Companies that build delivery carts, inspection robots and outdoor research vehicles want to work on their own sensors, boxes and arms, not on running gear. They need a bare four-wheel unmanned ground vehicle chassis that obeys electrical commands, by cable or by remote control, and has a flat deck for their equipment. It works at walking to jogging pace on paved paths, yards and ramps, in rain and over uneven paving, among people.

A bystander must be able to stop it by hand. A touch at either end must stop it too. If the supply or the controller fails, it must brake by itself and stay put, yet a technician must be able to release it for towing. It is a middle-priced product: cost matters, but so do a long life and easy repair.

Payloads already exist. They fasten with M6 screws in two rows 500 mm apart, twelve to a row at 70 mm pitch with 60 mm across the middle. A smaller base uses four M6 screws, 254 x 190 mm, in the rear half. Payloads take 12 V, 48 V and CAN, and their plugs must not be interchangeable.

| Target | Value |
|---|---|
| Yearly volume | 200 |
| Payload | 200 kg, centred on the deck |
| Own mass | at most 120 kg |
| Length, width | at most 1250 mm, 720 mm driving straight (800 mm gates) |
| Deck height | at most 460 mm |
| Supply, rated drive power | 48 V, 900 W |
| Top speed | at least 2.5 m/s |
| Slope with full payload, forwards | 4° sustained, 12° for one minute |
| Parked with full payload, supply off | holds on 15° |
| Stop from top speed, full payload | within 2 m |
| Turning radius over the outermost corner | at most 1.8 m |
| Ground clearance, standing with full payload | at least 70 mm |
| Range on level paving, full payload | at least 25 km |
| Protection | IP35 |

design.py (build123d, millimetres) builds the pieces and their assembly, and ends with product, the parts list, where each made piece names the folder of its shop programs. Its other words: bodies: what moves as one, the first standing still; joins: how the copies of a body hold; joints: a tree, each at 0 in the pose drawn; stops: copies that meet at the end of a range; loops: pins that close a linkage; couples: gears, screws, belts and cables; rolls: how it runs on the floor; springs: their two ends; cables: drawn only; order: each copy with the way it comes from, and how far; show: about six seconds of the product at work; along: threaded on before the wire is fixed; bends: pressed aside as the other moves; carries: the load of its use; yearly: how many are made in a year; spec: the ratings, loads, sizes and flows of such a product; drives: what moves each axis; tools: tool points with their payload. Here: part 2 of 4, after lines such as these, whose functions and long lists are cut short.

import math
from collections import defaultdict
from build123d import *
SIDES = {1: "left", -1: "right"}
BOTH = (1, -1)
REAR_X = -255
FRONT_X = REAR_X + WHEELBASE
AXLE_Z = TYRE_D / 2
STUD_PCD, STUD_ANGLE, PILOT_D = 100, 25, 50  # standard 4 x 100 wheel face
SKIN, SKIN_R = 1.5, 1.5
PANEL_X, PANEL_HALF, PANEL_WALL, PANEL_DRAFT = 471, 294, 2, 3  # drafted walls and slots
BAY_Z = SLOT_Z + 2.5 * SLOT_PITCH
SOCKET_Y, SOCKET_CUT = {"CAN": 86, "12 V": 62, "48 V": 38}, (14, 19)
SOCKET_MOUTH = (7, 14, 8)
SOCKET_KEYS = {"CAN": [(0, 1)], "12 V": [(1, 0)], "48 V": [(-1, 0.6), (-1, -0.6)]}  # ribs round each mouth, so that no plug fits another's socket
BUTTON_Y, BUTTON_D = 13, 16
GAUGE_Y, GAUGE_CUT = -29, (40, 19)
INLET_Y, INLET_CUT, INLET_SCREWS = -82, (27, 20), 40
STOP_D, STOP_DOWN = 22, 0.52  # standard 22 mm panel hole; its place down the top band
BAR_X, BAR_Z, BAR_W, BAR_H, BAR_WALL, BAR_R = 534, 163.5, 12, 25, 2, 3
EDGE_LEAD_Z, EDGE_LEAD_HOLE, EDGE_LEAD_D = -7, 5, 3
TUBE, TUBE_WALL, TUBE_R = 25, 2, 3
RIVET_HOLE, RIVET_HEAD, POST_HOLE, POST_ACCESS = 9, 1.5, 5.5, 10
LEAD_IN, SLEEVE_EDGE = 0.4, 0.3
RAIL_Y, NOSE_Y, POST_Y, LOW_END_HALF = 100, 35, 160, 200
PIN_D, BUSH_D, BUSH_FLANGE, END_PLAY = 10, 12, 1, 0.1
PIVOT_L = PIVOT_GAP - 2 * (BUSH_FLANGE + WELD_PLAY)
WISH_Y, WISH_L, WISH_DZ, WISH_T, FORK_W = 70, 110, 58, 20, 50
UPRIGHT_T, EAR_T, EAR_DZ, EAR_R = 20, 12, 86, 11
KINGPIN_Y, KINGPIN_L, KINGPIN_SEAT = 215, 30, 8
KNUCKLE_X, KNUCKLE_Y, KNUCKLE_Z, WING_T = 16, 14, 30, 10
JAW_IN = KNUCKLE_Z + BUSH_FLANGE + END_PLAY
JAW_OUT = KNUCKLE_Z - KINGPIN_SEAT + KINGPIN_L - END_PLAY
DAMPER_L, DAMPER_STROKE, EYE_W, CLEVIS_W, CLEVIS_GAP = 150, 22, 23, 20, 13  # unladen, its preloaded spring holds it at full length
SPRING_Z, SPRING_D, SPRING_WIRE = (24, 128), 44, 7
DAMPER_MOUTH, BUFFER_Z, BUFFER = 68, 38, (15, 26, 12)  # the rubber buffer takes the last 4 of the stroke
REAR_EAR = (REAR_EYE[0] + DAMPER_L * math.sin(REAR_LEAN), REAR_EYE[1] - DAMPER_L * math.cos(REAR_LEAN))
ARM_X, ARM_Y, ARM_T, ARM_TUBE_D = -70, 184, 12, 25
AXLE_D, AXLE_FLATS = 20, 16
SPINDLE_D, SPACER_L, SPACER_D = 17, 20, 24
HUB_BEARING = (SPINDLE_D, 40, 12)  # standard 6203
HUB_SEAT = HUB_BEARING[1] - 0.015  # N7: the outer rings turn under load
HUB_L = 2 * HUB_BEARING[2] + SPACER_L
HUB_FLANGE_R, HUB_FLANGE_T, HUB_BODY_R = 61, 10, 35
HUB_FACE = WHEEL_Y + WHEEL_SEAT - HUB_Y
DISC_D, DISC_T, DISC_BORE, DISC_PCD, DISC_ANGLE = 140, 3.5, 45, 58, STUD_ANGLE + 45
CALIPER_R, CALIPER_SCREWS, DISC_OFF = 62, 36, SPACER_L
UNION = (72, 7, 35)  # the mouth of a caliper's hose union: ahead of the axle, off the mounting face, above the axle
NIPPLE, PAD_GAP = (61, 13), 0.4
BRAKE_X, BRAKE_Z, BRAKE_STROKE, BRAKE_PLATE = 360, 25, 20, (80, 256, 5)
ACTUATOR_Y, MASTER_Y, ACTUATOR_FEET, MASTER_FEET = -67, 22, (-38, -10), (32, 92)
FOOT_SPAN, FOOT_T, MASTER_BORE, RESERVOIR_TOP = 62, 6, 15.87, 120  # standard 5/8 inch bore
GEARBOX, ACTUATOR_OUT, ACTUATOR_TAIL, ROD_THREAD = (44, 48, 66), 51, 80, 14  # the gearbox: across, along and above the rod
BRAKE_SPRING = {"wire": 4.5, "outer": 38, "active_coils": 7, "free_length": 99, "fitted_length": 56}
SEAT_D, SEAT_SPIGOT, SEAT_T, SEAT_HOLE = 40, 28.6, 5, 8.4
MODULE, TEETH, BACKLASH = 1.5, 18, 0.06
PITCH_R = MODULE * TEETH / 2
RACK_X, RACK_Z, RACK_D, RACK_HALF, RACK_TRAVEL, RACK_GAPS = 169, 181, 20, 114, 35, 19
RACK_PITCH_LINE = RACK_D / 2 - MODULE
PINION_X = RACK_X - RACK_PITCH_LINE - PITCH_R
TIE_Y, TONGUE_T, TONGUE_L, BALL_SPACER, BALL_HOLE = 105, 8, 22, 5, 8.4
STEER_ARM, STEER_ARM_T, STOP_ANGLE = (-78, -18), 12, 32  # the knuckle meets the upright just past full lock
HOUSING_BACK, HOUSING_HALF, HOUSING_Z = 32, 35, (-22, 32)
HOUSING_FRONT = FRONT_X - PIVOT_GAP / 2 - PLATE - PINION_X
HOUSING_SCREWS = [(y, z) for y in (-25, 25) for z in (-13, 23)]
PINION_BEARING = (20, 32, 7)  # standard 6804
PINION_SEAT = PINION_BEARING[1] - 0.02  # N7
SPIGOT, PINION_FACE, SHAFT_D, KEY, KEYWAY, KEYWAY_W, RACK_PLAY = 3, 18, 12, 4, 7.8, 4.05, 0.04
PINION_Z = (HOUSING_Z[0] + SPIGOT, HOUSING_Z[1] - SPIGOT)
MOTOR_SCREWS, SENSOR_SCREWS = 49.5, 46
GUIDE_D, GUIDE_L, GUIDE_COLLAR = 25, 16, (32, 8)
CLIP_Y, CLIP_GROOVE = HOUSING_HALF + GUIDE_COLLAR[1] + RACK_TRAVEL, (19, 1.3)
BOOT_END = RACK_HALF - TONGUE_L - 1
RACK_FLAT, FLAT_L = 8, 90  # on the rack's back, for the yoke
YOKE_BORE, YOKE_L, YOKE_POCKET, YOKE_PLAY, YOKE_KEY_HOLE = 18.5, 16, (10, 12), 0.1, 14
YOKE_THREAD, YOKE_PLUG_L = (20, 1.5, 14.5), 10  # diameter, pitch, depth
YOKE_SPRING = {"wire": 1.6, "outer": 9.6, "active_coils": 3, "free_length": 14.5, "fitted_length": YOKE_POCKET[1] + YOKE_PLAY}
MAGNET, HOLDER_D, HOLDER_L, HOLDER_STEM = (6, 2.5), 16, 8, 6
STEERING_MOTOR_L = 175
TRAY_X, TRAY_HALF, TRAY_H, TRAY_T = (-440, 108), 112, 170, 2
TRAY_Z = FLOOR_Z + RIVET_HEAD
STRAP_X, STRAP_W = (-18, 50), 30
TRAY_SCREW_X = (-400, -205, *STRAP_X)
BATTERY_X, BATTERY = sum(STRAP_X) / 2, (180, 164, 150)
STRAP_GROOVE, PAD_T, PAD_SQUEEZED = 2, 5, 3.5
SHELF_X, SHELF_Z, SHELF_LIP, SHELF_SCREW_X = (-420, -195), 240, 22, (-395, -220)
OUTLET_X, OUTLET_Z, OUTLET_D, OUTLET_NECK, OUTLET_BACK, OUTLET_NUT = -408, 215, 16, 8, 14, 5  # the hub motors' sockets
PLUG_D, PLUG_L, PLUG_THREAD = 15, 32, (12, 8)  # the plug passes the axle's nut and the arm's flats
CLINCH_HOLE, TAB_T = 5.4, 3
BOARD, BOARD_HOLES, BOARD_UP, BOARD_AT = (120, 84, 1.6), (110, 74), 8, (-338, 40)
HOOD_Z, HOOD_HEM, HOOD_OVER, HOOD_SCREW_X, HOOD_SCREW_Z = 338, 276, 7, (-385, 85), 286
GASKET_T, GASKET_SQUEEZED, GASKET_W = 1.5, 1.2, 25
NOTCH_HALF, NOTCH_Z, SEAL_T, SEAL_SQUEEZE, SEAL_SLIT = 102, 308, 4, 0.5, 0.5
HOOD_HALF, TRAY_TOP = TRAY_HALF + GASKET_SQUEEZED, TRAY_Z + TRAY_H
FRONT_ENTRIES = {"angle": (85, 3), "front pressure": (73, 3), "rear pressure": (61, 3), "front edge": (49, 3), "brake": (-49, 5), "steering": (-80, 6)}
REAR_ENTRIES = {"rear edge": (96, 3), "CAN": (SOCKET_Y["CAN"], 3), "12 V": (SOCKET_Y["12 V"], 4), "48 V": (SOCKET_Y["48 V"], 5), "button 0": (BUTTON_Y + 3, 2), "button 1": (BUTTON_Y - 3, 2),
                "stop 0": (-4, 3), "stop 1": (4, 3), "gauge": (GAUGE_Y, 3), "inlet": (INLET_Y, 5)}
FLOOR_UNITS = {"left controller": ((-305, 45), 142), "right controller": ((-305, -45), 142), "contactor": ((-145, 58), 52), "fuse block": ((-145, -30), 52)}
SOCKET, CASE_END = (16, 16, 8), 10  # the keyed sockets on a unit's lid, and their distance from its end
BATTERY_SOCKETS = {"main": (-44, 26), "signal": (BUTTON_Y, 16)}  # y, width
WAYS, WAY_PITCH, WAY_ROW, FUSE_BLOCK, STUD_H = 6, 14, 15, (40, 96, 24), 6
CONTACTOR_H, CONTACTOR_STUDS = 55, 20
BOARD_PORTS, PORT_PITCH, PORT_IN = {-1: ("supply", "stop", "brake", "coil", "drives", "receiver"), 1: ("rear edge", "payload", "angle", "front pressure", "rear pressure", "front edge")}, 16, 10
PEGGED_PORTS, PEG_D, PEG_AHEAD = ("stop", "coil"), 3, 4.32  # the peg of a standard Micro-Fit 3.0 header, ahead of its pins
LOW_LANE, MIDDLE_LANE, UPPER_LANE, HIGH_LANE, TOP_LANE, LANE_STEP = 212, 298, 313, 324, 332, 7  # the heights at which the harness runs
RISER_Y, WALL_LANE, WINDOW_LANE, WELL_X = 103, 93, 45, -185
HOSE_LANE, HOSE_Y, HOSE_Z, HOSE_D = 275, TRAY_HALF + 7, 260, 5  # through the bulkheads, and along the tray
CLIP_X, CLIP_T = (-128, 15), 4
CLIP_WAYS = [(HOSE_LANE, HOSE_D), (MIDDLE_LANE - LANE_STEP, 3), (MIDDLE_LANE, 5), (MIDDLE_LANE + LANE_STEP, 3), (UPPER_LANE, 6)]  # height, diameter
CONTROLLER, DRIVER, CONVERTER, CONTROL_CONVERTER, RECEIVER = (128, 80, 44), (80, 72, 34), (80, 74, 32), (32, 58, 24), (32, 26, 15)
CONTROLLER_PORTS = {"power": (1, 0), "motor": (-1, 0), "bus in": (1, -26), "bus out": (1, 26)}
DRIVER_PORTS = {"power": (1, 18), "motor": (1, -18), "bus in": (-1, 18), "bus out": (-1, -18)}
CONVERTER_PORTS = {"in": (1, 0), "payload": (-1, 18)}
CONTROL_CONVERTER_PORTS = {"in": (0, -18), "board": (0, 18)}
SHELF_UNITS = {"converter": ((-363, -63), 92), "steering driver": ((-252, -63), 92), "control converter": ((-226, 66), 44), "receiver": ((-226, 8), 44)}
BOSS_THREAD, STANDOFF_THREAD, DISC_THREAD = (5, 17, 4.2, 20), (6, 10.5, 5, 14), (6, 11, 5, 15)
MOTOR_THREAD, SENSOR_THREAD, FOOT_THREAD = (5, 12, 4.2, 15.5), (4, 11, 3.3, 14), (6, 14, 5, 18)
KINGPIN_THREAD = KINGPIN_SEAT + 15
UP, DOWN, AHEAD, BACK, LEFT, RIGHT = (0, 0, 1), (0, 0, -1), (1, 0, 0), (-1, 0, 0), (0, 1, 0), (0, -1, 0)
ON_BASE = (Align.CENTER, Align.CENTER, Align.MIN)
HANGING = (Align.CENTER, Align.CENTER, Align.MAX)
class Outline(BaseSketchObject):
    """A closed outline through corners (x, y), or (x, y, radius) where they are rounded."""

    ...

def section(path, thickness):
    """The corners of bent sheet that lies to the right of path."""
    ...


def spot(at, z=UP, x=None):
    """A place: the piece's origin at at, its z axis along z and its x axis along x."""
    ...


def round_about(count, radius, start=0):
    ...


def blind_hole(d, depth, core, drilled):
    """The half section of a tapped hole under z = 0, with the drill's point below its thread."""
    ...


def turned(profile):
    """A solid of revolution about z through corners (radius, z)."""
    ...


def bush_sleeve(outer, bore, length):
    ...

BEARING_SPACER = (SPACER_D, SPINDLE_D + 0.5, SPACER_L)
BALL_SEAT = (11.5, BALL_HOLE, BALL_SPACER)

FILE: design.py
# ---------------------------------------------------------------- Suspension


def pin_hole(plane, d, half):
    """A reamed hole along the plane's normal, with a lead-in at both of its mouths."""
    return plane * turned([(0, -half), (d / 2 + LEAD_IN, -half), (d / 2, LEAD_IN - half), (d / 2, half - LEAD_IN), (d / 2 + LEAD_IN, half), (0, half)])


def wishbone_outline():
    end, slot = WISH_T / 2, UPRIGHT_T / 2 + BUSH_FLANGE + END_PLAY
    half = [(PIVOT_L / 2, -end, 1), (PIVOT_L / 2, 14, 10), (FORK_W / 2, WISH_L - 22, 20), (FORK_W / 2, WISH_L + end, 1), (slot, WISH_L + end, 1), (slot, WISH_L - 19, 6.5)]
    return half + [(-c[0], *c[1:]) for c in half[::-1]]


WISH_WINDOW = [(-24, 14, 6.5), (24, 14, 6.5), (15, WISH_L - 32, 6.5), (-15, WISH_L - 32, 6.5)]


def make_wishbone():
    with BuildPart() as wishbone:
        with BuildSketch():
            Outline(wishbone_outline())
            Outline(WISH_WINDOW, mode=Mode.SUBTRACT)
        extrude(amount=WISH_T / 2, both=True)
        add(pin_hole(Plane.YZ, BUSH_D, PIVOT_L / 2), mode=Mode.SUBTRACT)
        add(pin_hole(Plane.YZ.shift_origin((0, WISH_L, 0)), PIN_D, FORK_W / 2), mode=Mode.SUBTRACT)
    return wishbone.part


UPRIGHT_PIN = WISH_Y + WISH_L - KINGPIN_Y
EAR_ROOT = WISH_DZ + 13


def upright_outline():
    x, low, high = UPRIGHT_PIN, -WISH_DZ - 12, EAR_DZ + EAR_R
    return [(x - EAR_R, low, 9), (x + EAR_R, low, 9), (x + EAR_R, -JAW_OUT, 6.5), (12, -JAW_OUT, 2), (12, -JAW_IN, 2), (x + EAR_R - 1, -JAW_IN, 6.5),
            (x + EAR_R - 1, JAW_IN, 6.5), (12, JAW_IN, 2), (12, JAW_OUT, 2), (x + EAR_R, JAW_OUT, 6.5), (x + EAR_R, high, 10), (x - EAR_R, high, 10)]


def make_upright():
    """x runs outward from the kingpin, y up from the axle."""
    with BuildPart() as upright:
        with BuildSketch():
            Outline(upright_outline())
        extrude(amount=UPRIGHT_T / 2, both=True)
        with Locations([(UPRIGHT_PIN, EAR_ROOT, s * (EAR_T / 2 + 5)) for s in BOTH]):
            Box(40, 40, 10, align=(Align.CENTER, Align.MIN, Align.CENTER), mode=Mode.SUBTRACT)
        for s in BOTH:
            add(pin_hole(Plane.XY.shift_origin((UPRIGHT_PIN, s * WISH_DZ, 0)), BUSH_D, UPRIGHT_T / 2), mode=Mode.SUBTRACT)
        add(pin_hole(Plane.XY.shift_origin((UPRIGHT_PIN, EAR_DZ, 0)), BUSH_D, EAR_T / 2), mode=Mode.SUBTRACT)
        add(pin_hole(Plane.XZ, BUSH_D, JAW_OUT), mode=Mode.SUBTRACT)
    return upright.part


WING_X = CALIPER_R + 8
KNUCKLE_BLOCK = [(-KNUCKLE_X, -KNUCKLE_Y, 4), (KNUCKLE_X, -KNUCKLE_Y, 4), (KNUCKLE_X, KNUCKLE_Y - WING_T, 10.5), (WING_X, KNUCKLE_Y - WING_T, 2), (WING_X, KNUCKLE_Y, 2), (-KNUCKLE_X, KNUCKLE_Y, 2)]
# The lock stop as it lies against the upright's rear face, and the same corners with the wheel straight
STOP_LUG = [(-UPRIGHT_T / 2, -42, 2), (-UPRIGHT_T / 2, -33, 0), (-12.5, -21.5, 8.5)]
KNUCKLE_LUG = [(*tuple(Vector(x, y).rotate(Axis.Z, -STOP_ANGLE))[:2], radius) for x, y, radius in STOP_LUG]
KNUCKLE_ARM = [(0, -KNUCKLE_Y), (0, KNUCKLE_Y), (-KNUCKLE_X - 4, KNUCKLE_Y, 10), (STEER_ARM[0] - 13, STEER_ARM[1] + 8, 9), (STEER_ARM[0] - 9, STEER_ARM[1] - 12, 9), *KNUCKLE_LUG, (-13, -KNUCKLE_Y)]


def make_knuckle():
    """The kingpin is z, the spindle y; it is the same above and below, so that it serves both sides. Its alloy bears the spindle's press fit outdoors without stress corrosion."""
    with BuildPart() as knuckle:
        with BuildSketch():
            Outline(KNUCKLE_BLOCK)
        extrude(amount=KNUCKLE_Z, both=True)
        with BuildSketch():
            Outline(KNUCKLE_ARM)
            with Locations(STEER_ARM):
                Circle(BALL_HOLE / 2, mode=Mode.SUBTRACT)
        extrude(amount=STEER_ARM_T / 2, both=True)
        Hole(3.4)
        with Locations([spot((0, 0, s * KNUCKLE_Z), (0, 0, s)) for s in BOTH]):
            CounterBoreHole(4, PIN_D / 2, KINGPIN_SEAT, KINGPIN_THREAD)
        add(pin_hole(Plane.XZ, SPINDLE_D, KNUCKLE_Y), mode=Mode.SUBTRACT)
        with Locations([spot((CALIPER_R, KNUCKLE_Y, s * CALIPER_SCREWS / 2), LEFT) for s in BOTH]):
            Hole(3.3, WING_T + 1)
    return knuckle.part


SPINDLE_END, RELIEF = 2 * KNUCKLE_Y + SPACER_L + HUB_L - 0.5, (9.4, 2.65)


def spindle_profile():
    """From its head outward; z = 0 bears on the knuckle. The first length is a press fit, the next carries the bearings."""
    press, seat = SPINDLE_D / 2 + 0.015, SPINDLE_D / 2
    return [(0, -4), (11, -4), (12, -3), (12, 0), (press, 0), (press, 2 * KNUCKLE_Y - 1), (seat, 2 * KNUCKLE_Y), (seat, SPINDLE_END - 0.6), (seat - 0.6, SPINDLE_END),
            (6, SPINDLE_END), (6, SPINDLE_END + 18), (4.7, SPINDLE_END + 19.3), (0, SPINDLE_END + 19.3)]


def make_spindle():
    with BuildPart() as spindle:
        add(turned(spindle_profile()))
        add(turned([(r, SPINDLE_END + z) for r, z in ((RELIEF[0] / 2, 0), (7, 0), (7, RELIEF[1]), (RELIEF[0] / 2, RELIEF[1]))]), mode=Mode.SUBTRACT)  # thread relief
    return spindle.part


def make_bearing_spacer():
    return bush_sleeve(*BEARING_SPACER)


def hub_outside():
    spigot, pilot, back = DISC_BORE / 2 - 0.1, PILOT_D / 2 - 0.1, HUB_FACE - HUB_FLANGE_T
    return [(spigot - 0.5, 0), (spigot, 0.5), (spigot, DISC_T), (HUB_BODY_R - 0.5, DISC_T), (HUB_BODY_R, DISC_T + 0.5), (HUB_BODY_R, back), (HUB_FLANGE_R - 0.5, back), (HUB_FLANGE_R, back + 0.5),
            (HUB_FLANGE_R, HUB_FACE - 0.5), (HUB_FLANGE_R - 0.5, HUB_FACE), (pilot, HUB_FACE), (pilot, HUB_L - 1), (pilot - 1, HUB_L)]


HUB_WAIST = 17.5


def hub_bore():
    seat, width = HUB_SEAT / 2, HUB_BEARING[2]
    return [(seat + 0.5, HUB_L), (seat, HUB_L - 0.5), (seat, HUB_L - width), (HUB_WAIST, HUB_L - width), (HUB_WAIST, width), (seat, width), (seat, 0.5), (seat + 0.5, 0)]


def make_front_hub():
    with BuildPart() as hub:
        add(turned(hub_outside() + hub_bore()))
        with Locations([(x, y, HUB_FACE) for x, y in round_about(4, STUD_PCD / 2, STUD_ANGLE)]):
            Hole(5, HUB_FLANGE_T + 1)
        with Locations([spot((x, y, DISC_T), DOWN) for x, y in round_about(4, DISC_PCD / 2, DISC_ANGLE)]):
            add(turned(blind_hole(*DISC_THREAD)), mode=Mode.SUBTRACT)
    return hub.part


def make_brake_disc(thickness=DISC_T):
    with BuildPart() as disc:
        with BuildSketch():
            Circle(DISC_D / 2)
            Circle(DISC_BORE / 2, mode=Mode.SUBTRACT)
            with Locations(round_about(4, DISC_PCD / 2, DISC_ANGLE)):
                Circle(3.3, mode=Mode.SUBTRACT)
            with PolarLocations(0, 6):
                SlotArc(CenterArc((0, 0), 43, 0, 32), 9, mode=Mode.SUBTRACT)
            with Locations(round_about(12, 57) + round_about(12, 63, 15)):
                Circle(2.5, mode=Mode.SUBTRACT)
        extrude(amount=thickness)
    return disc.part


ARM_L = ARM_X - REAR_X
ARM_EAR = (REAR_EAR[0] - ARM_X, REAR_EAR[1] - AXLE_Z)


def make_trailing_arm():
    """x runs forward from the pivot, y up."""
    (ear_x, ear_y), axle = ARM_EAR, -ARM_L
    with BuildPart() as arm:
        with BuildSketch():
            Outline([(21, -19, 18), (21, 19, 18), (axle + 75, 30, 60), (axle + 6, 30, 15), (ear_x + 7, ear_y + 15, 10), (ear_x - 13, ear_y + 8, 10), (axle - 27, 10, 30), (axle - 27, -28, 25), (axle + 75, -30, 60)])
            Circle(ARM_TUBE_D / 2 + 0.1, mode=Mode.SUBTRACT)
            with Locations(ARM_EAR):
                Circle(BUSH_D / 2, mode=Mode.SUBTRACT)
            with Locations([(axle + CALIPER_R, s * CALIPER_SCREWS / 2) for s in BOTH]):
                Circle(3.3, mode=Mode.SUBTRACT)
        extrude(amount=ARM_T / 2, both=True)
        with BuildSketch():
            with Locations((axle, 0)):
                Circle(AXLE_D / 2 + 0.25)
                Rectangle(2 * AXLE_D, AXLE_FLATS + 0.4, mode=Mode.INTERSECT)  # the motor's torque bears on these flats
        extrude(amount=ARM_T, both=True, mode=Mode.SUBTRACT)
    return arm.part


def make_arm_pivot_tube():
    return bush_sleeve(ARM_TUBE_D, BUSH_D, PIVOT_L)


def make_damper_body():
    """The damper's axis is z from its lower eye; both pins lie along x."""
    mouth, seat = DAMPER_MOUTH, SPRING_Z[1]
    with BuildPart() as body:
        add(turned([(5.05, mouth), (13, mouth), (13, seat - 5), (14.9, seat - 5), (14.9, seat), (22, seat), (22, seat + 4), (9, seat + 4), (7, DAMPER_L - 8), (0, DAMPER_L - 8), (0, seat - 5), (10, seat - 5), (10, mouth + 5), (5.05, mouth + 5)]))
        with Locations(spot((0, 0, DAMPER_L), AHEAD)):
            Cylinder(EAR_R, EYE_W - END_PLAY)
            Hole(PIN_D / 2 + 0.015, EYE_W)
    return body.part


def make_damper_rod():
    seat, stop, piston, collar = SPRING_Z[0], DAMPER_MOUTH - DAMPER_STROKE, DAMPER_MOUTH + 5, BUFFER[0] / 2
    with BuildPart() as rod:
        add(turned([(0, seat - 4), (22, seat - 4), (22, seat), (14.9, seat), (14.9, seat + 4), (13, seat + 4), (13, BUFFER_Z), (collar, BUFFER_Z), (collar, stop),
                    (5, stop), (5, piston), (9.95, piston), (9.95, piston + 10), (0, piston + 10)]))
        with BuildSketch(Plane.YZ):
            Outline([(-10.5, seat - 4), (-10.5, -10.5, 10), (10.5, -10.5, 10), (10.5, seat - 4)])
            Circle(PIN_D / 2 + 0.015, mode=Mode.SUBTRACT)
        extrude(amount=CLEVIS_W / 2, both=True)
        Box(CLEVIS_GAP, 30, 30, mode=Mode.SUBTRACT)
    return rod.part


def make_damper_spring():
    with BuildPart() as spring:
        Cylinder(SPRING_D / 2, SPRING_Z[1] - SPRING_Z[0], align=ON_BASE)
        Hole(SPRING_D / 2 - SPRING_WIRE)
    return spring.part


# ---------------------------------------------------------------- Steering gear (z is the pinion's axis, z = 0 the rack's)

RACK_OFF = RACK_X - PINION_X
PRESSURE = math.radians(20)


def make_rack():
    """It lies along z; its teeth point to -x."""
    pitch, flank, line = math.pi * MODULE, math.tan(PRESSURE), -RACK_PITCH_LINE
    gap = lambda x: pitch / 4 + BACKLASH / 2 + (line - x) * flank
    with BuildPart() as rack:
        Cylinder((RACK_D - RACK_PLAY) / 2, 2 * RACK_HALF)
        chamfer(rack.edges().filter_by(GeomType.CIRCLE), 1)
        with BuildSketch(Plane.XZ):
            with GridLocations(0, pitch, 1, RACK_GAPS):
                Outline([(x, s * gap(x)) for x, s in ((line + 1.25 * MODULE, -1), (line + 1.25 * MODULE, 1), (line - 2, 1), (line - 2, -1))])
        extrude(amount=RACK_D, both=True, mode=Mode.SUBTRACT)
        with Locations((RACK_FLAT, 0, 0)):
            Box(RACK_D, RACK_D, FLAT_L, align=(Align.MIN, Align.CENTER, Align.CENTER), mode=Mode.SUBTRACT)
        for e in BOTH:
            with Locations([(0, s * (TONGUE_T / 2 + 5), e * RACK_HALF) for s in BOTH]):
                Box(RACK_D, 10, 2 * TONGUE_L, mode=Mode.SUBTRACT)
            with Locations(spot((0, 0, e * TIE_Y), LEFT)):
                Hole(BALL_HOLE / 2, RACK_D)
            add(turned([(r, e * z) for r, z in ((CLIP_GROOVE[0] / 2, CLIP_Y - 0.1), (11, CLIP_Y - 0.1), (11, CLIP_Y - 0.1 + CLIP_GROOVE[1]), (CLIP_GROOVE[0] / 2, CLIP_Y - 0.1 + CLIP_GROOVE[1]))]), mode=Mode.SUBTRACT)
    return rack.part


def pinion_profile():
    (low, high), journal, width = PINION_Z, PINION_BEARING[0] / 2 + 0.006, PINION_BEARING[2]  # k5 journals
    tip, waist, face = PITCH_R + MODULE, 11.5, PINION_FACE / 2
    return [(journal - 0.5, low), (journal, low + 0.5), (journal, low + width), (waist, low + width), (waist, -face), (tip, -face), (tip, face), (waist, face),
            (waist, high - width), (journal, high - width), (journal, high - 0.5), (journal - 0.5, high)]


def make_pinion():
    base, root, tip = PITCH_R * math.cos(PRESSURE), PITCH_R - 1.25 * MODULE, PITCH_R + MODULE + 0.3
    involute = lambda a: math.tan(a) - a
    half_gap = lambda r: (math.pi * MODULE / 2 + BACKLASH) / (2 * PITCH_R) - involute(PRESSURE) + involute(math.acos(min(base / r, 1)))
    flank = lambda s: [(r * math.cos(half_gap(r)), s * r * math.sin(half_gap(r))) for r in (root, base, PITCH_R, tip - 1, tip)]
    with BuildPart() as pinion:
        add(turned(pinion_profile() + [(SHAFT_D / 2, PINION_Z[1]), (SHAFT_D / 2, PINION_Z[0])]))
        with BuildSketch(mode=Mode.PRIVATE) as gap:
            with BuildLine():
                for s in BOTH:
                    Line(*flank(s)[:2])
                    Spline(flank(s)[1:])
                Line(flank(1)[0], flank(-1)[0])
                Line(flank(1)[-1], flank(-1)[-1])
            make_face()
        with BuildSketch():
            with PolarLocations(0, TEETH, 180 / TEETH):
                add(gap.sketch)
        extrude(amount=PINION_FACE / 2, both=True, mode=Mode.SUBTRACT)
        Box(KEYWAY, KEYWAY_W, 100, align=(Align.MIN, Align.CENTER, Align.CENTER), mode=Mode.SUBTRACT)  # standard DIN 6885 keyway, D10 sliding fit
    return pinion.part


HOUSING_OUTLINE = [(-HOUSING_BACK, -HOUSING_HALF, 6), (HOUSING_FRONT, -HOUSING_HALF, 2), (HOUSING_FRONT, HOUSING_HALF, 2), (-HOUSING_BACK, HOUSING_HALF, 6)]
MOTOR_HOLES = [(a * MOTOR_SCREWS / 2, b * MOTOR_SCREWS / 2) for a in BOTH for b in BOTH]
SENSOR_HOLES = [(0, s * SENSOR_SCREWS / 2) for s in BOTH]
YOKE_DEPTH = HOUSING_FRONT - RACK_OFF - RACK_FLAT


def make_steering_housing():
    low, high = HOUSING_Z
    with BuildPart() as housing:
        with BuildSketch(Plane.XY.offset(low)):
            Outline(HOUSING_OUTLINE)
        extrude(amount=high - low)
        add(pin_hole(Plane.XY.offset((low + high) / 2), PINION_SEAT, (high - low) / 2), mode=Mode.SUBTRACT)
        add(pin_hole(Plane.XZ.shift_origin((RACK_OFF, 0, 0)), GUIDE_D, HOUSING_HALF), mode=Mode.SUBTRACT)
        with Locations([(x, y, high) for x, y in MOTOR_HOLES]):
            add(turned(blind_hole(*MOTOR_THREAD)), mode=Mode.SUBTRACT)
        with Locations([spot((x, y, low), DOWN) for x, y in SENSOR_HOLES]):
            add(turned(blind_hole(*SENSOR_THREAD)), mode=Mode.SUBTRACT)
        with Locations([spot((HOUSING_FRONT, y, z), AHEAD) for y, z in HOUSING_SCREWS]):
            add(turned(blind_hole(*FOOT_THREAD)), mode=Mode.SUBTRACT)
        with Locations(spot((HOUSING_FRONT, 0, 0), AHEAD)):
            CounterBoreHole(YOKE_BORE / 2, YOKE_THREAD[0] / 2, YOKE_THREAD[2], YOKE_DEPTH)
    return housing.part


YOKE_D = YOKE_BORE - 0.05


def make_rack_yoke():
    """Its face, z = 0, bears on the rack's flat: it keeps the rack from rolling and the teeth in mesh."""
    with BuildPart() as yoke:
        Cylinder(YOKE_D / 2, YOKE_L, align=ON_BASE)
        chamfer(yoke.edges().filter_by(GeomType.CIRCLE), 0.5)
        with Locations((0, 0, YOKE_L)):
            Hole(YOKE_POCKET[0] / 2, YOKE_POCKET[1])
    return yoke.part


def coil_spring(sizes):
    return make_ring(sizes["outer"] - 2 * sizes["wire"], sizes["outer"], sizes["fitted_length"])


def make_yoke_spring():
    return coil_spring(YOKE_SPRING)


def make_yoke_plug():
    d = YOKE_THREAD[0]
    return screw([(0, 0), (d / 2 - 1, 0), (d / 2, 1), (d / 2, YOKE_PLUG_L), (0, YOKE_PLUG_L)], 10, 6)


def guide_profile():
    seat, (collar, length) = GUIDE_D / 2 + 0.03, GUIDE_COLLAR
    return [(seat - 0.8, -GUIDE_L), (seat, 1.5 - GUIDE_L), (seat, 0), (collar / 2, 0), (collar / 2, length - 0.5), (collar / 2 - 0.5, length)]


GUIDE_BORE = RACK_D + 0.08  # pressing in closes it by about 0.04


def make_rack_guide():
    bore, length = GUIDE_BORE / 2, GUIDE_COLLAR[1]
    with BuildPart() as guide:
        add(turned(guide_profile() + [(bore + 0.4, length), (bore, length - 0.4), (bore, -GUIDE_L)]))
    return guide.part


def make_rack_circlip():  # standard DIN 471 ring for a 20 mm shaft
    inner, lug, back, hole, wide, gap = CLIP_GROOVE[0] / 2, 4, 2.6, 2, 4, 3.6
    across = (gap + wide) / 2
    with BuildPart() as ring:
        with BuildSketch() as flat:
            with Locations((0, 0.2 * back)):
                Circle(inner + 0.8 * back)
            with Locations((-across, -0.6 * inner), (across, -0.6 * inner)):
                Rectangle(wide, inner + lug, align=(Align.CENTER, Align.MAX))
            Circle(inner + lug, mode=Mode.INTERSECT)
            Circle(inner, mode=Mode.SUBTRACT)
            Rectangle(gap, inner + 2 * lug, align=(Align.CENTER, Align.MAX), mode=Mode.SUBTRACT)
            fillet(flat.vertices(), 0.15 * back)
            down = math.sqrt((inner + lug - hole) ** 2 - across**2)
            with Locations((-across, -down), (across, -down)):
                Circle(hole / 2, mode=Mode.SUBTRACT)
        extrude(amount=1.2)
    return ring.part


def make_rack_boot():
    collar, length, folds = GUIDE_COLLAR[0] / 2, BOOT_END - HOUSING_HALF, 4
    step = (length - 16) / (2 * folds)
    cuff, neck = collar - 0.4, RACK_D / 2 - 0.25  # it is stretched over the guide and the rack
    inside = [(cuff, 0), (cuff, GUIDE_COLLAR[1] - 1), *[(collar + 6.5 * (k % 2), 9 + step * k) for k in range(2 * folds + 1)], (neck, length - 5), (neck, length)]
    with BuildPart() as boot:
        add(turned(section(inside, 1)))
    return boot.part


def make_steering_motor():
    with BuildPart() as motor:
        with BuildSketch():
            RectangleRounded(60, 60, 5)
            with Locations(MOTOR_HOLES):
                Circle(2.75, mode=Mode.SUBTRACT)
        extrude(amount=6)
        add(turned([(0, 6), (28, 6), (28, 62), (26, 62), (26, 64), (28.5, 64), (28.5, 148), (26, 148), (26, 150),
                    (28.5, 150), (28.5, STEERING_MOTOR_L, 3), (0, STEERING_MOTOR_L)]))  # gearbox, motor, holding brake
        add(turned([(13.5, 0), (13.5, -SPIGOT), (15.96, -SPIGOT), (15.96, 0)]))
        with Locations(spot((0, -27, BAY_Z - RACK_Z - HOUSING_Z[1]), RIGHT)):
            Cylinder(7, 9, align=ON_BASE)  # socket of the motor's lead
        Cylinder(SHAFT_D / 2 + 0.03, 20, align=ON_BASE, mode=Mode.SUBTRACT)
        with Locations((0, 0, 14)):
            Cylinder(10.03, 6, align=ON_BASE, mode=Mode.SUBTRACT)
    return motor.part


KEY_L, KEY_Z = 20, -17


def make_steering_motor_shaft():
    with BuildPart() as shaft:
        add(turned([(0, -30), (5.5, -30), (5.99, -29.5), (5.99, 14.03), (10, 14.03), (10, 19.97), (0, 19.97)]))
        with BuildSketch(Plane.YZ.offset(SHAFT_D / 2 - 2.5)):
            with Locations((0, KEY_Z)):
                SlotOverall(KEY_L, KEY - 0.03, rotation=90)  # standard DIN 6885 keyway, P9 tight fit
        extrude(amount=5, mode=Mode.SUBTRACT)
    return shaft.part


def make_shaft_key():
    with BuildPart() as key:
        with BuildSketch():
            SlotOverall(KEY_L, KEY)
        extrude(amount=KEY)
    return key.part


def holder_profile():
    """From the stem's end down; z = 0 bears on the pinion."""
    stem, flange = SHAFT_D / 2 - 0.025, HOLDER_D / 2
    return [(stem - 0.5, HOLDER_STEM), (stem, HOLDER_STEM - 0.5), (stem, 0), (flange, 0), (flange, 0.5 - HOLDER_L), (flange - 0.5, -HOLDER_L)]


def make_magnet_holder():
    """Aluminium, so that the magnet stands clear of the pinion's steel."""
    with BuildPart() as holder:
        add(turned([(0, HOLDER_STEM), *holder_profile(), (0, -HOLDER_L)]))
        with Locations((0, 0, -HOLDER_L)):
            Hole(MAGNET[0] / 2, MAGNET[1])
    return holder.part


def make_sensor_magnet():
    with BuildPart() as magnet:
        Cylinder(MAGNET[0] / 2 - 0.025, MAGNET[1], align=ON_BASE)
    return magnet.part


def make_angle_sensor():
    with BuildPart() as sensor:
        with BuildSketch():
            SlotOverall(SENSOR_SCREWS + 12, 14, rotation=90)
            Circle(18)
            with Locations(SENSOR_HOLES):
                Circle(2.25, mode=Mode.SUBTRACT)
        extrude(amount=-TAB_T)
        Cylinder(17, 13, align=HANGING)
        Cylinder(15.96, SPIGOT, align=ON_BASE)
        with Locations((0, 0, SPIGOT - 1)):
            Cylinder(13.5, 1, align=ON_BASE, mode=Mode.SUBTRACT)
            Cylinder(HOLDER_D / 2 + 1, HOLDER_L, align=HANGING, mode=Mode.SUBTRACT)  # its chip lies under this floor, 1 from the magnet
    return sensor.part


ROD_END_H, ROD_END_B, ROD_END_THREAD, BALL_D, JAM_T = 36, 12, 16, 15.88, 4  # standard M8 female rod end


def make_rod_end():
    """The ball's bore runs along y, the shank along -z."""
    with BuildPart() as body:
        with Locations(spot((0, 0, 0), LEFT)):
            Cylinder(11, 9)
        fillet(body.edges().filter_by(GeomType.CIRCLE), 1.35)
        with Locations((0, 0, -ROD_END_H)):
            Cylinder(6.25, ROD_END_H - 9.5, align=ON_BASE)
        with BuildSketch(Plane.XY.offset(-ROD_END_H)):
            RegularPolygon(7, 6, major_radius=False)
        extrude(amount=5)
        with Locations((0, 0, -ROD_END_H)):
            Cylinder(4, ROD_END_THREAD, align=ON_BASE, mode=Mode.SUBTRACT)
        with Locations([spot((0, s * 4.5, 0), LEFT) for s in BOTH]):
            Cylinder(8.9, 0.9, mode=Mode.SUBTRACT)
        Sphere(BALL_D / 2 + 0.03, mode=Mode.SUBTRACT)
    return body.part


def make_rod_end_ball():
    with BuildPart() as ball:
        Sphere(BALL_D / 2)
        Box(BALL_D + 1, ROD_END_B, BALL_D + 1, mode=Mode.INTERSECT)
        with Locations(spot((0, 0, 0), LEFT)):
            Hole(4, ROD_END_B)
    return ball.part


BALL_UP = BALL_SPACER + ROD_END_B / 2
INNER_BALL = Vector(RACK_X, TIE_Y, RACK_Z + TONGUE_T / 2 + BALL_UP)
OUTER_BALL = Vector(FRONT_X + STEER_ARM[0], KINGPIN_Y + STEER_ARM[1], AXLE_Z + STEER_ARM_T / 2 + BALL_UP)
TIE_L = (OUTER_BALL - INNER_BALL).length
TIE_STUD_L = 46


def make_ball_spacer():
    return bush_sleeve(*BALL_SEAT)


# ---------------------------------------------------------------- Brakes


def make_caliper(top):
    """The axle is z, the mounting face z = 0; top is the side of y that lies uppermost."""
    width, height = 28, DISC_OFF + DISC_T + 13
    with BuildPart() as caliper:
        with BuildSketch():
            Outline([(54, -width, 6), (90, -width), (90, width), (54, width, 6), (47, 0, 20)])
            Circle(84, mode=Mode.INTERSECT)
        extrude(amount=height)
        fillet(caliper.edges().group_by(Axis.Z)[-1], 3)
        with Locations((0, 0, DISC_OFF - PAD_GAP / 2)):
            Cylinder(DISC_D / 2 + 2, DISC_T + PAD_GAP, align=ON_BASE, mode=Mode.SUBTRACT)  # the gap between its pads
        with Locations([(CALIPER_R, s * CALIPER_SCREWS / 2) for s in BOTH]):
            Cylinder(3, 13, align=ON_BASE, mode=Mode.SUBTRACT)
        with Locations(spot((UNION[0], top * width, UNION[1]), (0, top, 0))):
            Cylinder(4.5, UNION[2] - width, align=ON_BASE)  # the hose's union
        with Locations(spot((NIPPLE[0], top * width, NIPPLE[1]), (0, top, 0))):
            add(turned([(0, 0), (3.5, 0), (3.5, 5), (2, 6), (2, 12, 1), (0, 12)]))  # the bleed nipple, at the top of the piston's chamber
    return caliper.part


def brake_feet(stations):
    """Two lugs across the line of the brake, which is y; the underside is z = -BRAKE_Z."""
    with BuildPart(mode=Mode.PRIVATE) as feet:
        with BuildSketch(Plane.XY.offset(-BRAKE_Z)):
            with Locations([(0, y) for y in stations]):
                SlotOverall(FOOT_SPAN + 14, 16)
                with GridLocations(FOOT_SPAN, 0, 2, 1):
                    Circle(2.75, mode=Mode.SUBTRACT)
        extrude(amount=FOOT_T)
    return feet.part


def along_y(profile):
    return spot((0, 0, 0), LEFT) * turned(profile)


def make_brake_actuator():
    """y = 0 is the gearbox's face, on which the spring sits."""
    half, length, top = GEARBOX[0] / 2, GEARBOX[1], GEARBOX[2]
    with BuildPart() as case:
        with BuildSketch(Plane.XZ):
            Outline([(-half, -BRAKE_Z), (half, -BRAKE_Z), (half, top, 20), (-half, top, 20)])
        extrude(amount=length)
        add(along_y([(0, 0), (13, 0), (13, 43), (12, 44), (0, 44)]))  # the ball screw's tube
        with Locations(spot((0, 0, top - half), LEFT)):
            Cylinder(19, 80, align=ON_BASE)  # its motor
        add(brake_feet(ACTUATOR_FEET))
        add(along_y([(0, 44), (8.05, 44), (8.05, BRAKE_STROKE), (11.05, BRAKE_STROKE), (11.05, -6), (4.2, -6), (4.2, -length), (0, -length)]), mode=Mode.SUBTRACT)
    return case.part


def make_brake_actuator_rod():
    """A nut on its tail winds the brake off by hand, for towing."""
    nose, hole = ACTUATOR_OUT, ACTUATOR_OUT - ROD_THREAD
    with BuildPart() as rod:
        add(along_y([(0, -ACTUATOR_TAIL), (4, -ACTUATOR_TAIL), (4, -6), (11, -6), (11, 0), (8, 0), (8, nose - 0.5), (7.5, nose), (4, nose), (4, hole), (0, hole)]))
    return rod.part

def make_brake_spring():
    return coil_spring(BRAKE_SPRING)


def seat_profile():
    """From the spigot's end; the spring bears on z = 0."""
    spigot, flange = SEAT_SPIGOT / 2, SEAT_D / 2
    return [(spigot - 1, -SEAT_T), (spigot, 1 - SEAT_T), (spigot, 0), (flange, 0), (flange, SEAT_T - 0.5), (flange - 0.5, SEAT_T)]


def make_spring_seat():
    with BuildPart() as seat:
        add(turned([(SEAT_HOLE / 2, -SEAT_T), *seat_profile(), (SEAT_HOLE / 2, SEAT_T)]))
    return seat.part


SENSOR_PORTS, HOSE_PORTS = (78, 102), (40, 66)
PUSH_ROD_TIP = ACTUATOR_Y + ACTUATOR_OUT - ROD_THREAD + 2 - MASTER_Y


def make_master_cylinder():
    with BuildPart() as cylinder:
        with BuildSketch(Plane.XZ):
            Outline([(-16, -BRAKE_Z), (16, -BRAKE_Z), (16, 16, 6), (-16, 16, 6)])
        extrude(amount=-112)
        add(brake_feet(MASTER_FEET))
        with Locations((0, 36, RESERVOIR_TOP)):
            Cylinder(9, RESERVOIR_TOP - 16, align=HANGING)
            add(turned([(0, -50), (19, -50, 3), (19, -10), (21, -10), (21, 0, 2), (0, 0)]))  # the reservoir, above every hose
        with Locations([spot((e * 16, y, 2), (e, 0, 0)) for e in BOTH for y in HOSE_PORTS]):
            Cylinder(5, 8, align=ON_BASE)  # both outlets ahead are the front circuit's, both behind the rear's
        with Locations([(0, y, 16) for y in SENSOR_PORTS]):
            Cylinder(5, 9, align=HANGING, mode=Mode.SUBTRACT)
        add(along_y([(0, 0), (4.05, 0), (4.05, 4), (MASTER_BORE / 2, 4), (MASTER_BORE / 2, 34 + BRAKE_STROKE), (0, 34 + BRAKE_STROKE)]), mode=Mode.SUBTRACT)
    return cylinder.part


def make_master_piston():
    with BuildPart() as piston:
        add(along_y([(0, PUSH_ROD_TIP), (4, PUSH_ROD_TIP), (4, 4), (MASTER_BORE / 2 - 0.03, 4), (MASTER_BORE / 2 - 0.03, 34), (0, 34)]))
    return piston.part


def make_pressure_sensor():
    with BuildPart() as sensor:
        with BuildSketch():
            RegularPolygon(8.5, 6, major_radius=False)
        extrude(amount=8)
        add(turned([(0, -8), (5, -8), (5, 8), (8, 8), (8, 32), (5, 32), (5, 40), (0, 40)]))
    return sensor.part


# ---------------------------------------------------------------- Tray and electrics

unit_screws = lambda units: [(x + e * span / 2, y) for (x, y), span in units.values() for e in BOTH]
BOARD_PORT_AT = {name: ((k - 2.5) * PORT_PITCH, s * (BOARD[1] / 2 - PORT_IN)) for s, names in BOARD_PORTS.items() for k, name in enumerate(names)}
BOARD_POSTS = [(BOARD_AT[0] + a * BOARD_HOLES[0] / 2, BOARD_AT[1] + b * BOARD_HOLES[1] / 2) for a in BOTH for b in BOTH]
SHELF_SCREW_Z = SHELF_Z + 13
SHELF_HALF = TRAY_HALF - TRAY_T - 0.1


def channel(half, height, ends, thickness):
    """Sheet folded up along both sides; its underside is z = 0."""
    bend = 2 * thickness
    with BuildPart(mode=Mode.PRIVATE) as piece:
        with BuildSketch(Plane.YZ.offset(ends[0])):
            Outline(section([(half, height), (half, 0, bend), (-half, 0, bend), (-half, height)], thickness))
        extrude(amount=ends[1] - ends[0])
    return piece.part


def make_tray():
    with BuildPart() as tray:
        add(channel(TRAY_HALF, TRAY_H, TRAY_X, TRAY_T))
        with BuildSketch():
            with Locations([(x, s * RAIL_Y) for x in TRAY_SCREW_X for s in SIDES]):
                Circle(3.5)
            with Locations(unit_screws(FLOOR_UNITS)):
                Circle(CLINCH_HOLE / 2)
        extrude(amount=TRAY_T, mode=Mode.SUBTRACT)
        with BuildSketch(Plane.XZ):
            with Locations((OUTLET_X, OUTLET_Z - TRAY_Z)):
                Circle(OUTLET_D / 2 + 0.25)
            with Locations([(x, HOOD_SCREW_Z - TRAY_Z) for x in HOOD_SCREW_X]):
                Circle(CLINCH_HOLE / 2)
            with Locations([(x, SHELF_SCREW_Z - TRAY_Z) for x in SHELF_SCREW_X]):
                Circle(2.4)
        extrude(amount=TRAY_HALF, both=True, mode=Mode.SUBTRACT)
    return tray.part


def make_end_wall():
    """It closes one end of the tray; the leads lie in its notch. y is up from the floor."""
    top = HOOD_Z - 0.3
    half = [(TRAY_HALF, TRAY_Z, 2 * TRAY_T), (TRAY_HALF, top, 2), (NOTCH_HALF, top, 2), (NOTCH_HALF, NOTCH_Z, 3)]
    with BuildPart() as wall:
        with BuildSketch():
            Outline(half + [(-c[0], *c[1:]) for c in half[::-1]])
        extrude(amount=TRAY_T / 2, both=True)
    return wall.part


def entry_seal(entries):
    """A rubber comb over an end wall's notch: each lead is pressed down its slit, plugs and all, and the hood shuts the slits."""
    half, top = HOOD_HALF + SEAL_SQUEEZE, HOOD_Z + SEAL_SQUEEZE
    with BuildPart() as seal:
        with BuildSketch():
            Outline([(-half, TRAY_TOP), (half, TRAY_TOP), (half, top, SKIN_R + SEAL_SQUEEZE), (-half, top, SKIN_R + SEAL_SQUEEZE)])
            for y, d in entries.values():
                with Locations((y, BAY_Z)):
                    Circle(d / 2, mode=Mode.SUBTRACT)
                    Rectangle(SEAL_SLIT, HOOD_Z, align=(Align.CENTER, Align.MIN), mode=Mode.SUBTRACT)
        extrude(amount=SEAL_T / 2, both=True)
    return seal.part


def make_front_entry_seal():
    return entry_seal(FRONT_ENTRIES)


def make_rear_entry_seal():
    return entry_seal(REAR_ENTRIES)


def make_hood():
    """The tray's lid, drawn upside down; its legs lap the tray's walls, and squeeze a gasket on each."""
    top = HOOD_Z + SKIN
    with BuildPart() as hood:
        add(channel(HOOD_HALF + SKIN, top - HOOD_HEM, (TRAY_X[0] - HOOD_OVER, TRAY_X[1] + HOOD_OVER), SKIN))
        with BuildSketch(Plane.XZ):
            with Locations([(x, top - HOOD_SCREW_Z) for x in HOOD_SCREW_X]):
                Circle(2.5)
        extrude(amount=2 * TRAY_HALF, both=True, mode=Mode.SUBTRACT)
    return hood.part


def make_hood_gasket():
    """It lies along the top of a tray wall, from seal to seal; y is up from the floor."""
    with BuildPart() as gasket:
        with BuildSketch():
            with Locations((sum(TRAY_X) / 2, TRAY_TOP - GASKET_W / 2)):
                Rectangle(TRAY_X[1] - TRAY_X[0] + 2 * (TRAY_T + SEAL_T), GASKET_W)
            with Locations([(x, HOOD_SCREW_Z) for x in HOOD_SCREW_X]):
                Circle(2.25, mode=Mode.SUBTRACT)
        extrude(amount=GASKET_T / 2, both=True)
    return gasket.part


def make_shelf():
    with BuildPart() as shelf:
        add(channel(SHELF_HALF, SHELF_LIP, SHELF_X, SKIN))
        with BuildSketch():
            with Locations(unit_screws(SHELF_UNITS)):
                Circle(CLINCH_HOLE / 2)
            with Locations(BOARD_POSTS):
                Circle(2.1)
        extrude(amount=SKIN, mode=Mode.SUBTRACT)
        with BuildSketch(Plane.XZ):
            with Locations([(x, SHELF_SCREW_Z - SHELF_Z) for x in SHELF_SCREW_X]):
                Circle(CLINCH_HOLE / 2)
        extrude(amount=TRAY_HALF, both=True, mode=Mode.SUBTRACT)
    return shelf.part


def hat(half, height, foot, width, screws, hole):
    """Sheet folded over something half wide and height high, with a foot at each side; it lies along x."""
    bend = SKIN + SKIN_R
    with BuildPart(mode=Mode.PRIVATE) as piece:
        with BuildSketch(Plane.XZ):
            Outline(section([(foot, 0), (half, 0, bend), (half, height, SKIN_R), (-half, height, SKIN_R), (-half, 0, bend), (-foot, 0)], SKIN))
        extrude(amount=width / 2, both=True)
        with GridLocations(screws, 0, 2, 1):
            Hole(hole / 2, 2 * SKIN)
    return piece.part


def make_battery_strap():
    with BuildPart() as strap:
        add(hat(BATTERY[1] / 2 - STRAP_GROOVE + 0.3, BATTERY[2] - STRAP_GROOVE + PAD_SQUEEZED, TRAY_HALF - 2 * TRAY_T, STRAP_W, 2 * RAIL_Y, 7))
    return strap.part


def make_battery_pad():
    with BuildPart() as pad:
        Box(STRAP_W, BATTERY[1] - 24, PAD_T, align=HANGING)
    return pad.part


def make_cable_clip():
    """A rubber comb whose slits take the cables and hoses; x runs outward from their lane, y up from the floor."""
    low, high, wall = HOSE_LANE - 9, UPPER_LANE + 9, TRAY_HALF - TRAY_T - WALL_LANE
    with BuildPart() as clip:
        with BuildSketch():
            Outline([(-7, low, 2), (wall, low), (wall, high, 8), (-7, high, 2)])
            for z, d in CLIP_WAYS:
                with Locations((0, z)):
                    Circle(d / 2, mode=Mode.SUBTRACT)
                    Rectangle(10, 0.6 * d, align=(Align.MAX, Align.CENTER), mode=Mode.SUBTRACT)
        extrude(amount=CLIP_T / 2, both=True)
    return clip.part


def make_hose_clip():
    """Its base is z = 0; the hose runs along x."""
    out = HOSE_Y - TRAY_HALF
    with BuildPart() as clip:
        Box(20, 20, 1.5, align=ON_BASE)
        with BuildSketch(Plane.YZ):
            Outline([(-4.5, 0), (4.5, 0), (4.5, out + 4, 2), (-4.5, out + 4, 2)])
            with Locations((0, out)):
                Circle(HOSE_D / 2, mode=Mode.SUBTRACT)
                Rectangle(0.7 * HOSE_D, 10, align=(Align.CENTER, Align.MIN), mode=Mode.SUBTRACT)
        extrude(amount=5, both=True)
    return clip.part


def make_control_board():
    with BuildPart() as board:
        with BuildSketch():
            RectangleRounded(*BOARD[:2], 2)
            with GridLocations(*BOARD_HOLES, 2, 2):
                Circle(1.6, mode=Mode.SUBTRACT)
            with Locations([(x, y + math.copysign(PEG_AHEAD, y)) for x, y in map(BOARD_PORT_AT.get, PEGGED_PORTS)]):
                Circle(PEG_D / 2, mode=Mode.SUBTRACT)
        extrude(amount=BOARD[2])
    return board.part


def make_battery():
    length, width, height = BATTERY
    with BuildPart() as battery:
        Box(length, width, height, align=ON_BASE)
        fillet(battery.edges().filter_by(Axis.Z), 8)
        with BuildSketch(Plane.YZ, mode=Mode.PRIVATE) as groove:
            Rectangle(width + 2, 2 * height + 2)
            RectangleRounded(width - 2 * STRAP_GROOVE, 2 * (height - STRAP_GROOVE), 3, mode=Mode.SUBTRACT)
        for x in STRAP_X:
            extrude(groove.sketch.moved(Location((x - BATTERY_X, 0, 0))), STRAP_W / 2 + 0.3, both=True, mode=Mode.SUBTRACT)
        for y, wide in BATTERY_SOCKETS.values():
            with Locations((CASE_END + 5 - length / 2, y, height)):
                Box(SOCKET[0], wide, SOCKET[2], align=ON_BASE)
    return battery.part


def lid_sockets(size, ports):
    return {name: (e * (size[0] / 2 - CASE_END), y, size[2]) for name, (e, y) in ports.items()}


def boxed_unit(size, screws, ports=None, fins=0):
    """A closed case with a screw tab at each end, and sockets and fins on its lid."""
    length, width, height = size
    with BuildPart(mode=Mode.PRIVATE) as unit:
        with BuildSketch():
            RectangleRounded(screws + 10, min(width, 24), 3)
            with GridLocations(screws, 0, 2, 1):
                Circle(2.25, mode=Mode.SUBTRACT)
        extrude(amount=TAB_T)
        with BuildSketch():
            RectangleRounded(length, width, 3)
        extrude(amount=height)
        if fins:
            with Locations((0, 0, height)):
                with GridLocations(0, (width - 8) / fins, 1, fins):
                    Box(length - 4 * CASE_END, 4, 10, mode=Mode.SUBTRACT)
        if ports:
            with Locations(list(lid_sockets(size, ports).values())):
                Box(*SOCKET, align=ON_BASE)
    return unit.part


def make_motor_controller():
    return boxed_unit(CONTROLLER, FLOOR_UNITS["left controller"][1], CONTROLLER_PORTS, 9)


def make_steering_driver():
    return boxed_unit(DRIVER, SHELF_UNITS["steering driver"][1], DRIVER_PORTS, 8)


def make_converter():
    return boxed_unit(CONVERTER, SHELF_UNITS["converter"][1], CONVERTER_PORTS, 9)


def make_control_converter():
    return boxed_unit(CONTROL_CONVERTER, SHELF_UNITS["control converter"][1], CONTROL_CONVERTER_PORTS)


def make_receiver():
    return boxed_unit(RECEIVER, SHELF_UNITS["receiver"][1], {"out": (0, 0)})


def make_contactor():
    with BuildPart() as contactor:
        add(boxed_unit((40, 40, 6), FLOOR_UNITS["contactor"][1]))
        add(turned([(0, 6), (20, 6), (20, CONTACTOR_H, 2), (0, CONTACTOR_H)]))
        with Locations([(e * CONTACTOR_STUDS / 2, 0, CONTACTOR_H) for e in BOTH]):
            Cylinder(4, STUD_H, align=ON_BASE)
    return contactor.part


def make_fuse_block():
    with BuildPart() as block:
        add(boxed_unit(FUSE_BLOCK, FLOOR_UNITS["fuse block"][1]))
        with Locations((0, 0, FUSE_BLOCK[2])):
            Box(20, WAYS * WAY_PITCH + 4, 11, align=ON_BASE)  # the gasketed lid over its fuses
            with GridLocations(2 * WAY_ROW, WAY_PITCH, 2, WAYS):
                Box(8, 11, STUD_H, align=ON_BASE)  # sealed two-pole sockets
    return block.part


def make_motor_socket():
    """It is fitted from inside; the sheet's outer face is z = 0."""
    nose, length = PLUG_THREAD
    with BuildPart() as socket:
        add(turned([(0, -OUTLET_BACK), (7, -OUTLET_BACK, 1), (7, -TRAY_T), (OUTLET_D / 2, -TRAY_T), (OUTLET_D / 2, OUTLET_NECK), (nose / 2, OUTLET_NECK), (nose / 2, OUTLET_NECK + length - 1), (0, OUTLET_NECK + length - 1)]))
        with BuildSketch(Plane.XY.offset(-TRAY_T)):
            RegularPolygon(10, 6, major_radius=False)
        extrude(amount=-3)
    return socket.part


def make_motor_plug():
    nose, length = PLUG_THREAD
    return turned([(nose / 2, 0), (PLUG_D / 2, 0), (PLUG_D / 2, PLUG_L - 10), (5.5, PLUG_L), (0, PLUG_L), (0, length), (nose / 2, length)])


def make_motor_socket_nut():
    return nut(OUTLET_D, 22, OUTLET_NUT)


# ---------------------------------------------------------------- The rear panel's fittings (bought; the panel's face is z = 0)


def snap_in(cut, depth, mouth):
    """A bezel, a body with a sprung barb at each side, and a mouth."""
    with BuildPart(mode=Mode.PRIVATE) as fitting:
        with BuildSketch():
            RectangleRounded(cut[0] + 3, cut[1] + 3, 2)
        extrude(amount=3)
        with BuildSketch():
            RectangleRounded(cut[0] - 0.3, cut[1] - 0.3, 2.5)
        extrude(amount=-depth)
        with BuildSketch(Plane.XZ):
            for s in BOTH:
                Outline([(s * (cut[0] / 2 - 1), -PANEL_WALL - 0.1), (s * (cut[0] / 2 + 0.5), -PANEL_WALL - 0.1), (s * (cut[0] / 2 - 1), -PANEL_WALL - 6)])
        extrude(amount=3, both=True)
        with Locations([(s * (cut[0] / 2 - 1.8), 0, -0.5) for s in BOTH]):
            Box(1.4, cut[1], depth - 3, align=HANGING, mode=Mode.SUBTRACT)
        with BuildSketch(Plane.XY.offset(3)):
            RectangleRounded(*mouth[:2], 1)
        extrude(amount=-mouth[2], mode=Mode.SUBTRACT)
    return fitting.part


def make_payload_socket(rail):
    width, height, depth = SOCKET_MOUTH
    with BuildPart() as socket:
        add(snap_in(SOCKET_CUT, 20, SOCKET_MOUTH))
        with Locations([(a * width / 2, b * height / 2, 3 - depth) for a, b in SOCKET_KEYS[rail]]):
            Box(2.4, 2.4, depth - 1, align=ON_BASE)
    return socket.part


def make_charge_gauge():
    return snap_in(GAUGE_CUT, 16, (33, 14, 0.8))


def make_charge_inlet():
    with BuildPart() as inlet:
        with BuildSketch():
            RectangleRounded(INLET_CUT[0] + 4, INLET_CUT[1] + 3, 3)
            SlotOverall(INLET_SCREWS + 9, 10)
            with GridLocations(INLET_SCREWS, 0, 2, 1):
                Circle(1.7, mode=Mode.SUBTRACT)
        extrude(amount=TAB_T)
        with BuildSketch():
            RectangleRounded(INLET_CUT[0] - 0.4, INLET_CUT[1] - 0.4, 2.5)
        extrude(amount=-20)
        with BuildSketch(Plane.XY.offset(TAB_T)):
            Outline([(-12, 8), (-12, -3), (-7, -8), (7, -8), (12, -3), (12, 8)])
            with Locations((-7, 2), (0, -2), (7, 2)):
                Rectangle(2, 4, mode=Mode.SUBTRACT)
        extrude(amount=-16, mode=Mode.SUBTRACT)
    return inlet.part


def make_power_button():
    with BuildPart() as button:
        add(turned([(0, -26), (BUTTON_D / 2, -26), (BUTTON_D / 2, 0), (9, 0), (9, 1), (7.5, 2), (6.3, 2), (6.3, 1), (5.8, 1), (5.8, 2), (0, 2)]))
    return button.part


def make_power_button_nut():
    return nut(BUTTON_D, 19, 3)


STOP_RISE, STOP_HEAD, STOP_TRAVEL, STOP_NECK, STOP_BACK = 25, 32, 4, 13, 40


def make_stop_body():
    with BuildPart() as body:
        add(turned([(0, -STOP_NECK), (STOP_D / 2, -STOP_NECK), (STOP_D / 2, 0), (14.5, 0), (14.5, 8, 1.2), (9.15, 8), (9.15, 2 - STOP_TRAVEL), (0, 2 - STOP_TRAVEL)]))
    return body.part


def make_stop_head():
    with BuildPart() as head:
        add(turned([(0, 2), (9, 2), (9, STOP_RISE - 11), (STOP_HEAD / 2, STOP_RISE - 11, 1), (STOP_HEAD / 2, STOP_RISE - 1.5, 3), (8, STOP_RISE), (0, STOP_RISE)]))
        with PolarLocations(STOP_HEAD / 2 + 0.6, 18):
            Cylinder(1.2, 2 * STOP_RISE, mode=Mode.SUBTRACT)  # flutes to twist it by
    return head.part


def make_stop_nut():
    with BuildPart() as ring:
        Cylinder(13.5, 6, align=HANGING)
        Hole(STOP_D / 2)
        with PolarLocations(14, 12):
            Hole(1.2)
    return ring.part


def make_stop_contacts():
    with BuildPart() as contacts:
        Box(26, 20, 6, align=HANGING)
        Box(36, 10, STOP_BACK - STOP_NECK, align=HANGING)
    return contacts.part


# ---------------------------------------------------------------- Standard parts

SOCKET_HEADS = {3: (5.5, 2.5), 4: (7, 3), 5: (8.5, 4), 6: (10, 5), 8: (13, 6)}  # head, key
BUTTON_HEADS = {3: (5.7, 1.65, 2), 4: (7.6, 2.2, 2.5), 5: (9.5, 2.75, 3), 6: (10.5, 3.3, 4)}  # head, height, key
LOCK_NUTS = {3: (5.5, 2.4, 4), 8: (13, 6.8, 9.2), 12: (18, 10.8, 14.4), 20: (30, 18, 24)}  # flats, hexagon, height


def screw(profile, key, depth):
    with BuildPart() as piece:
        add(turned(profile))
        with BuildSketch(Plane.XY.offset(profile[-1][1])):
            RegularPolygon(key / 2, 6, major_radius=False)
        extrude(amount=-depth, mode=Mode.SUBTRACT)
    return piece.part


def shank(d, length):
    return [(0, -length), (0.4 * d, -length), (d / 2, 0.1 * d - length), (d / 2, 0)]


def make_socket_screw(d, length):
    head, key = SOCKET_HEADS[d]
    return screw([*shank(d, length), (head / 2, 0), (head / 2, d, 0.1 * d), (0, d)], key, 0.55 * d)


def make_button_screw(d, length):
    head, height, key = BUTTON_HEADS[d]
    return screw([*shank(d, length), (head / 2, 0), (head / 2, 0.15 * height), (0.38 * head, 0.72 * height, 0.3 * d), (0.22 * head, height), (0, height)], key, 0.6 * height)


def make_flat_screw(length):
    return screw([*shank(6, length), (7.5, 0), (7.5, 0.8), (6, 1.6), (0, 1.6)], 3, 2.8)


def make_shoulder_screw(length, hexagon=False):
    """The shoulder ends at z = 0; the thread points down."""
    with BuildPart() as piece:
        if hexagon:
            with BuildSketch(Plane.XY.offset(length)):
                RegularPolygon(7, 6, major_radius=False)
            extrude(amount=6)
        else:
            with Locations((0, 0, length)):
                Cylinder(8, 7, align=ON_BASE)
            chamfer(piece.edges().group_by(Axis.Z)[-1], 0.64)
            with BuildSketch(Plane.XY.offset(length + 7)):
                RegularPolygon(2.5, 6, major_radius=False)
            extrude(amount=-4.2, mode=Mode.SUBTRACT)
        with Locations((0, 0, length)):
            Cylinder(0.47 * PIN_D, 2, align=HANGING)
        Cylinder(PIN_D / 2, length - 2, align=ON_BASE)
        chamfer(piece.edges().group_by(Axis.Z)[0], 0.3)
        Cylinder(6.25 / 2, 2.8, align=HANGING)
        with Locations((0, 0, -2.8)):
            Cylinder(4, 10.2, align=HANGING)
        chamfer(piece.edges().group_by(Axis.Z)[0], 0.75)
    return piece.part


def nut(d, flats, height, collar=0):
    with BuildPart() as piece:
        with BuildSketch():
            RegularPolygon(flats / 2, 6, major_radius=False)
        extrude(amount=height)
        if collar:
            with Locations((0, 0, height)):
                Cone(0.47 * flats, 0.4 * flats, collar - height, align=ON_BASE)
        Hole(d / 2)
    return piece.part


def make_lock_nut(d):
    return nut(d, *LOCK_NUTS[d])


def make_ring(bore, outer, width):
    with BuildPart() as ring:
        Cylinder(outer / 2, width, align=ON_BASE)
        Hole(bore / 2)
    return ring.part


def make_bearing(size, ring):
    bore, outer, width = size
    race = bore + 0.32 * (outer - bore)
    return make_ring(bore, race, width) if ring == "inner" else make_ring(race + 0.1, outer, width)


def make_rod(d, length):
    with BuildPart() as rod:
        Cylinder(d / 2, length, align=HANGING)
        chamfer(rod.edges().filter_by(GeomType.CIRCLE), 0.1 * d)
    return rod.part


def make_flanged_bush(length):
    bore = PIN_D / 2 + 0.015
    return turned([(bore, BUSH_FLANGE), (9, BUSH_FLANGE), (9, 0), (BUSH_D / 2, 0), (BUSH_D / 2, BUSH_FLANGE - length + 0.6), (BUSH_D / 2 - 0.25, BUSH_FLANGE - length), (bore, BUSH_FLANGE - length)])


def make_ear_bush():
    return make_ring(PIN_D + 0.08, BUSH_D, EAR_T)


def make_lead_sleeve():
    """It lines the hole through a bumper bar; its flange lies on z = 0."""
    shank = EDGE_LEAD_HOLE / 2 + 0.1
    return turned([(EDGE_LEAD_D / 2, 1.5), (4, 1.5), (4, 0), (shank, 0), (shank, -BAR_W), (EDGE_LEAD_D / 2, -BAR_W)])


def make_tube_plug():
    inner = TUBE - 2 * TUBE_WALL
    with BuildPart() as plug:
        with BuildSketch():
            RectangleRounded(TUBE, TUBE, TUBE_R)
        extrude(amount=3)
        fillet(plug.edges().group_by(Axis.Z)[-1], 1.5)
        with BuildSketch():
            RectangleRounded(inner, inner, TUBE_R - TUBE_WALL)
            Rectangle(inner - 4, inner - 4, mode=Mode.SUBTRACT)
        extrude(amount=-12)
    return plug.part


def make_rivet_nut():
    return turned([(3.6, RIVET_HEAD), (6.5, RIVET_HEAD), (6.5, 0), (RIVET_HOLE / 2, 0), (RIVET_HOLE / 2, -14), (3, -14), (3, -7.5), (3.6, -7)])
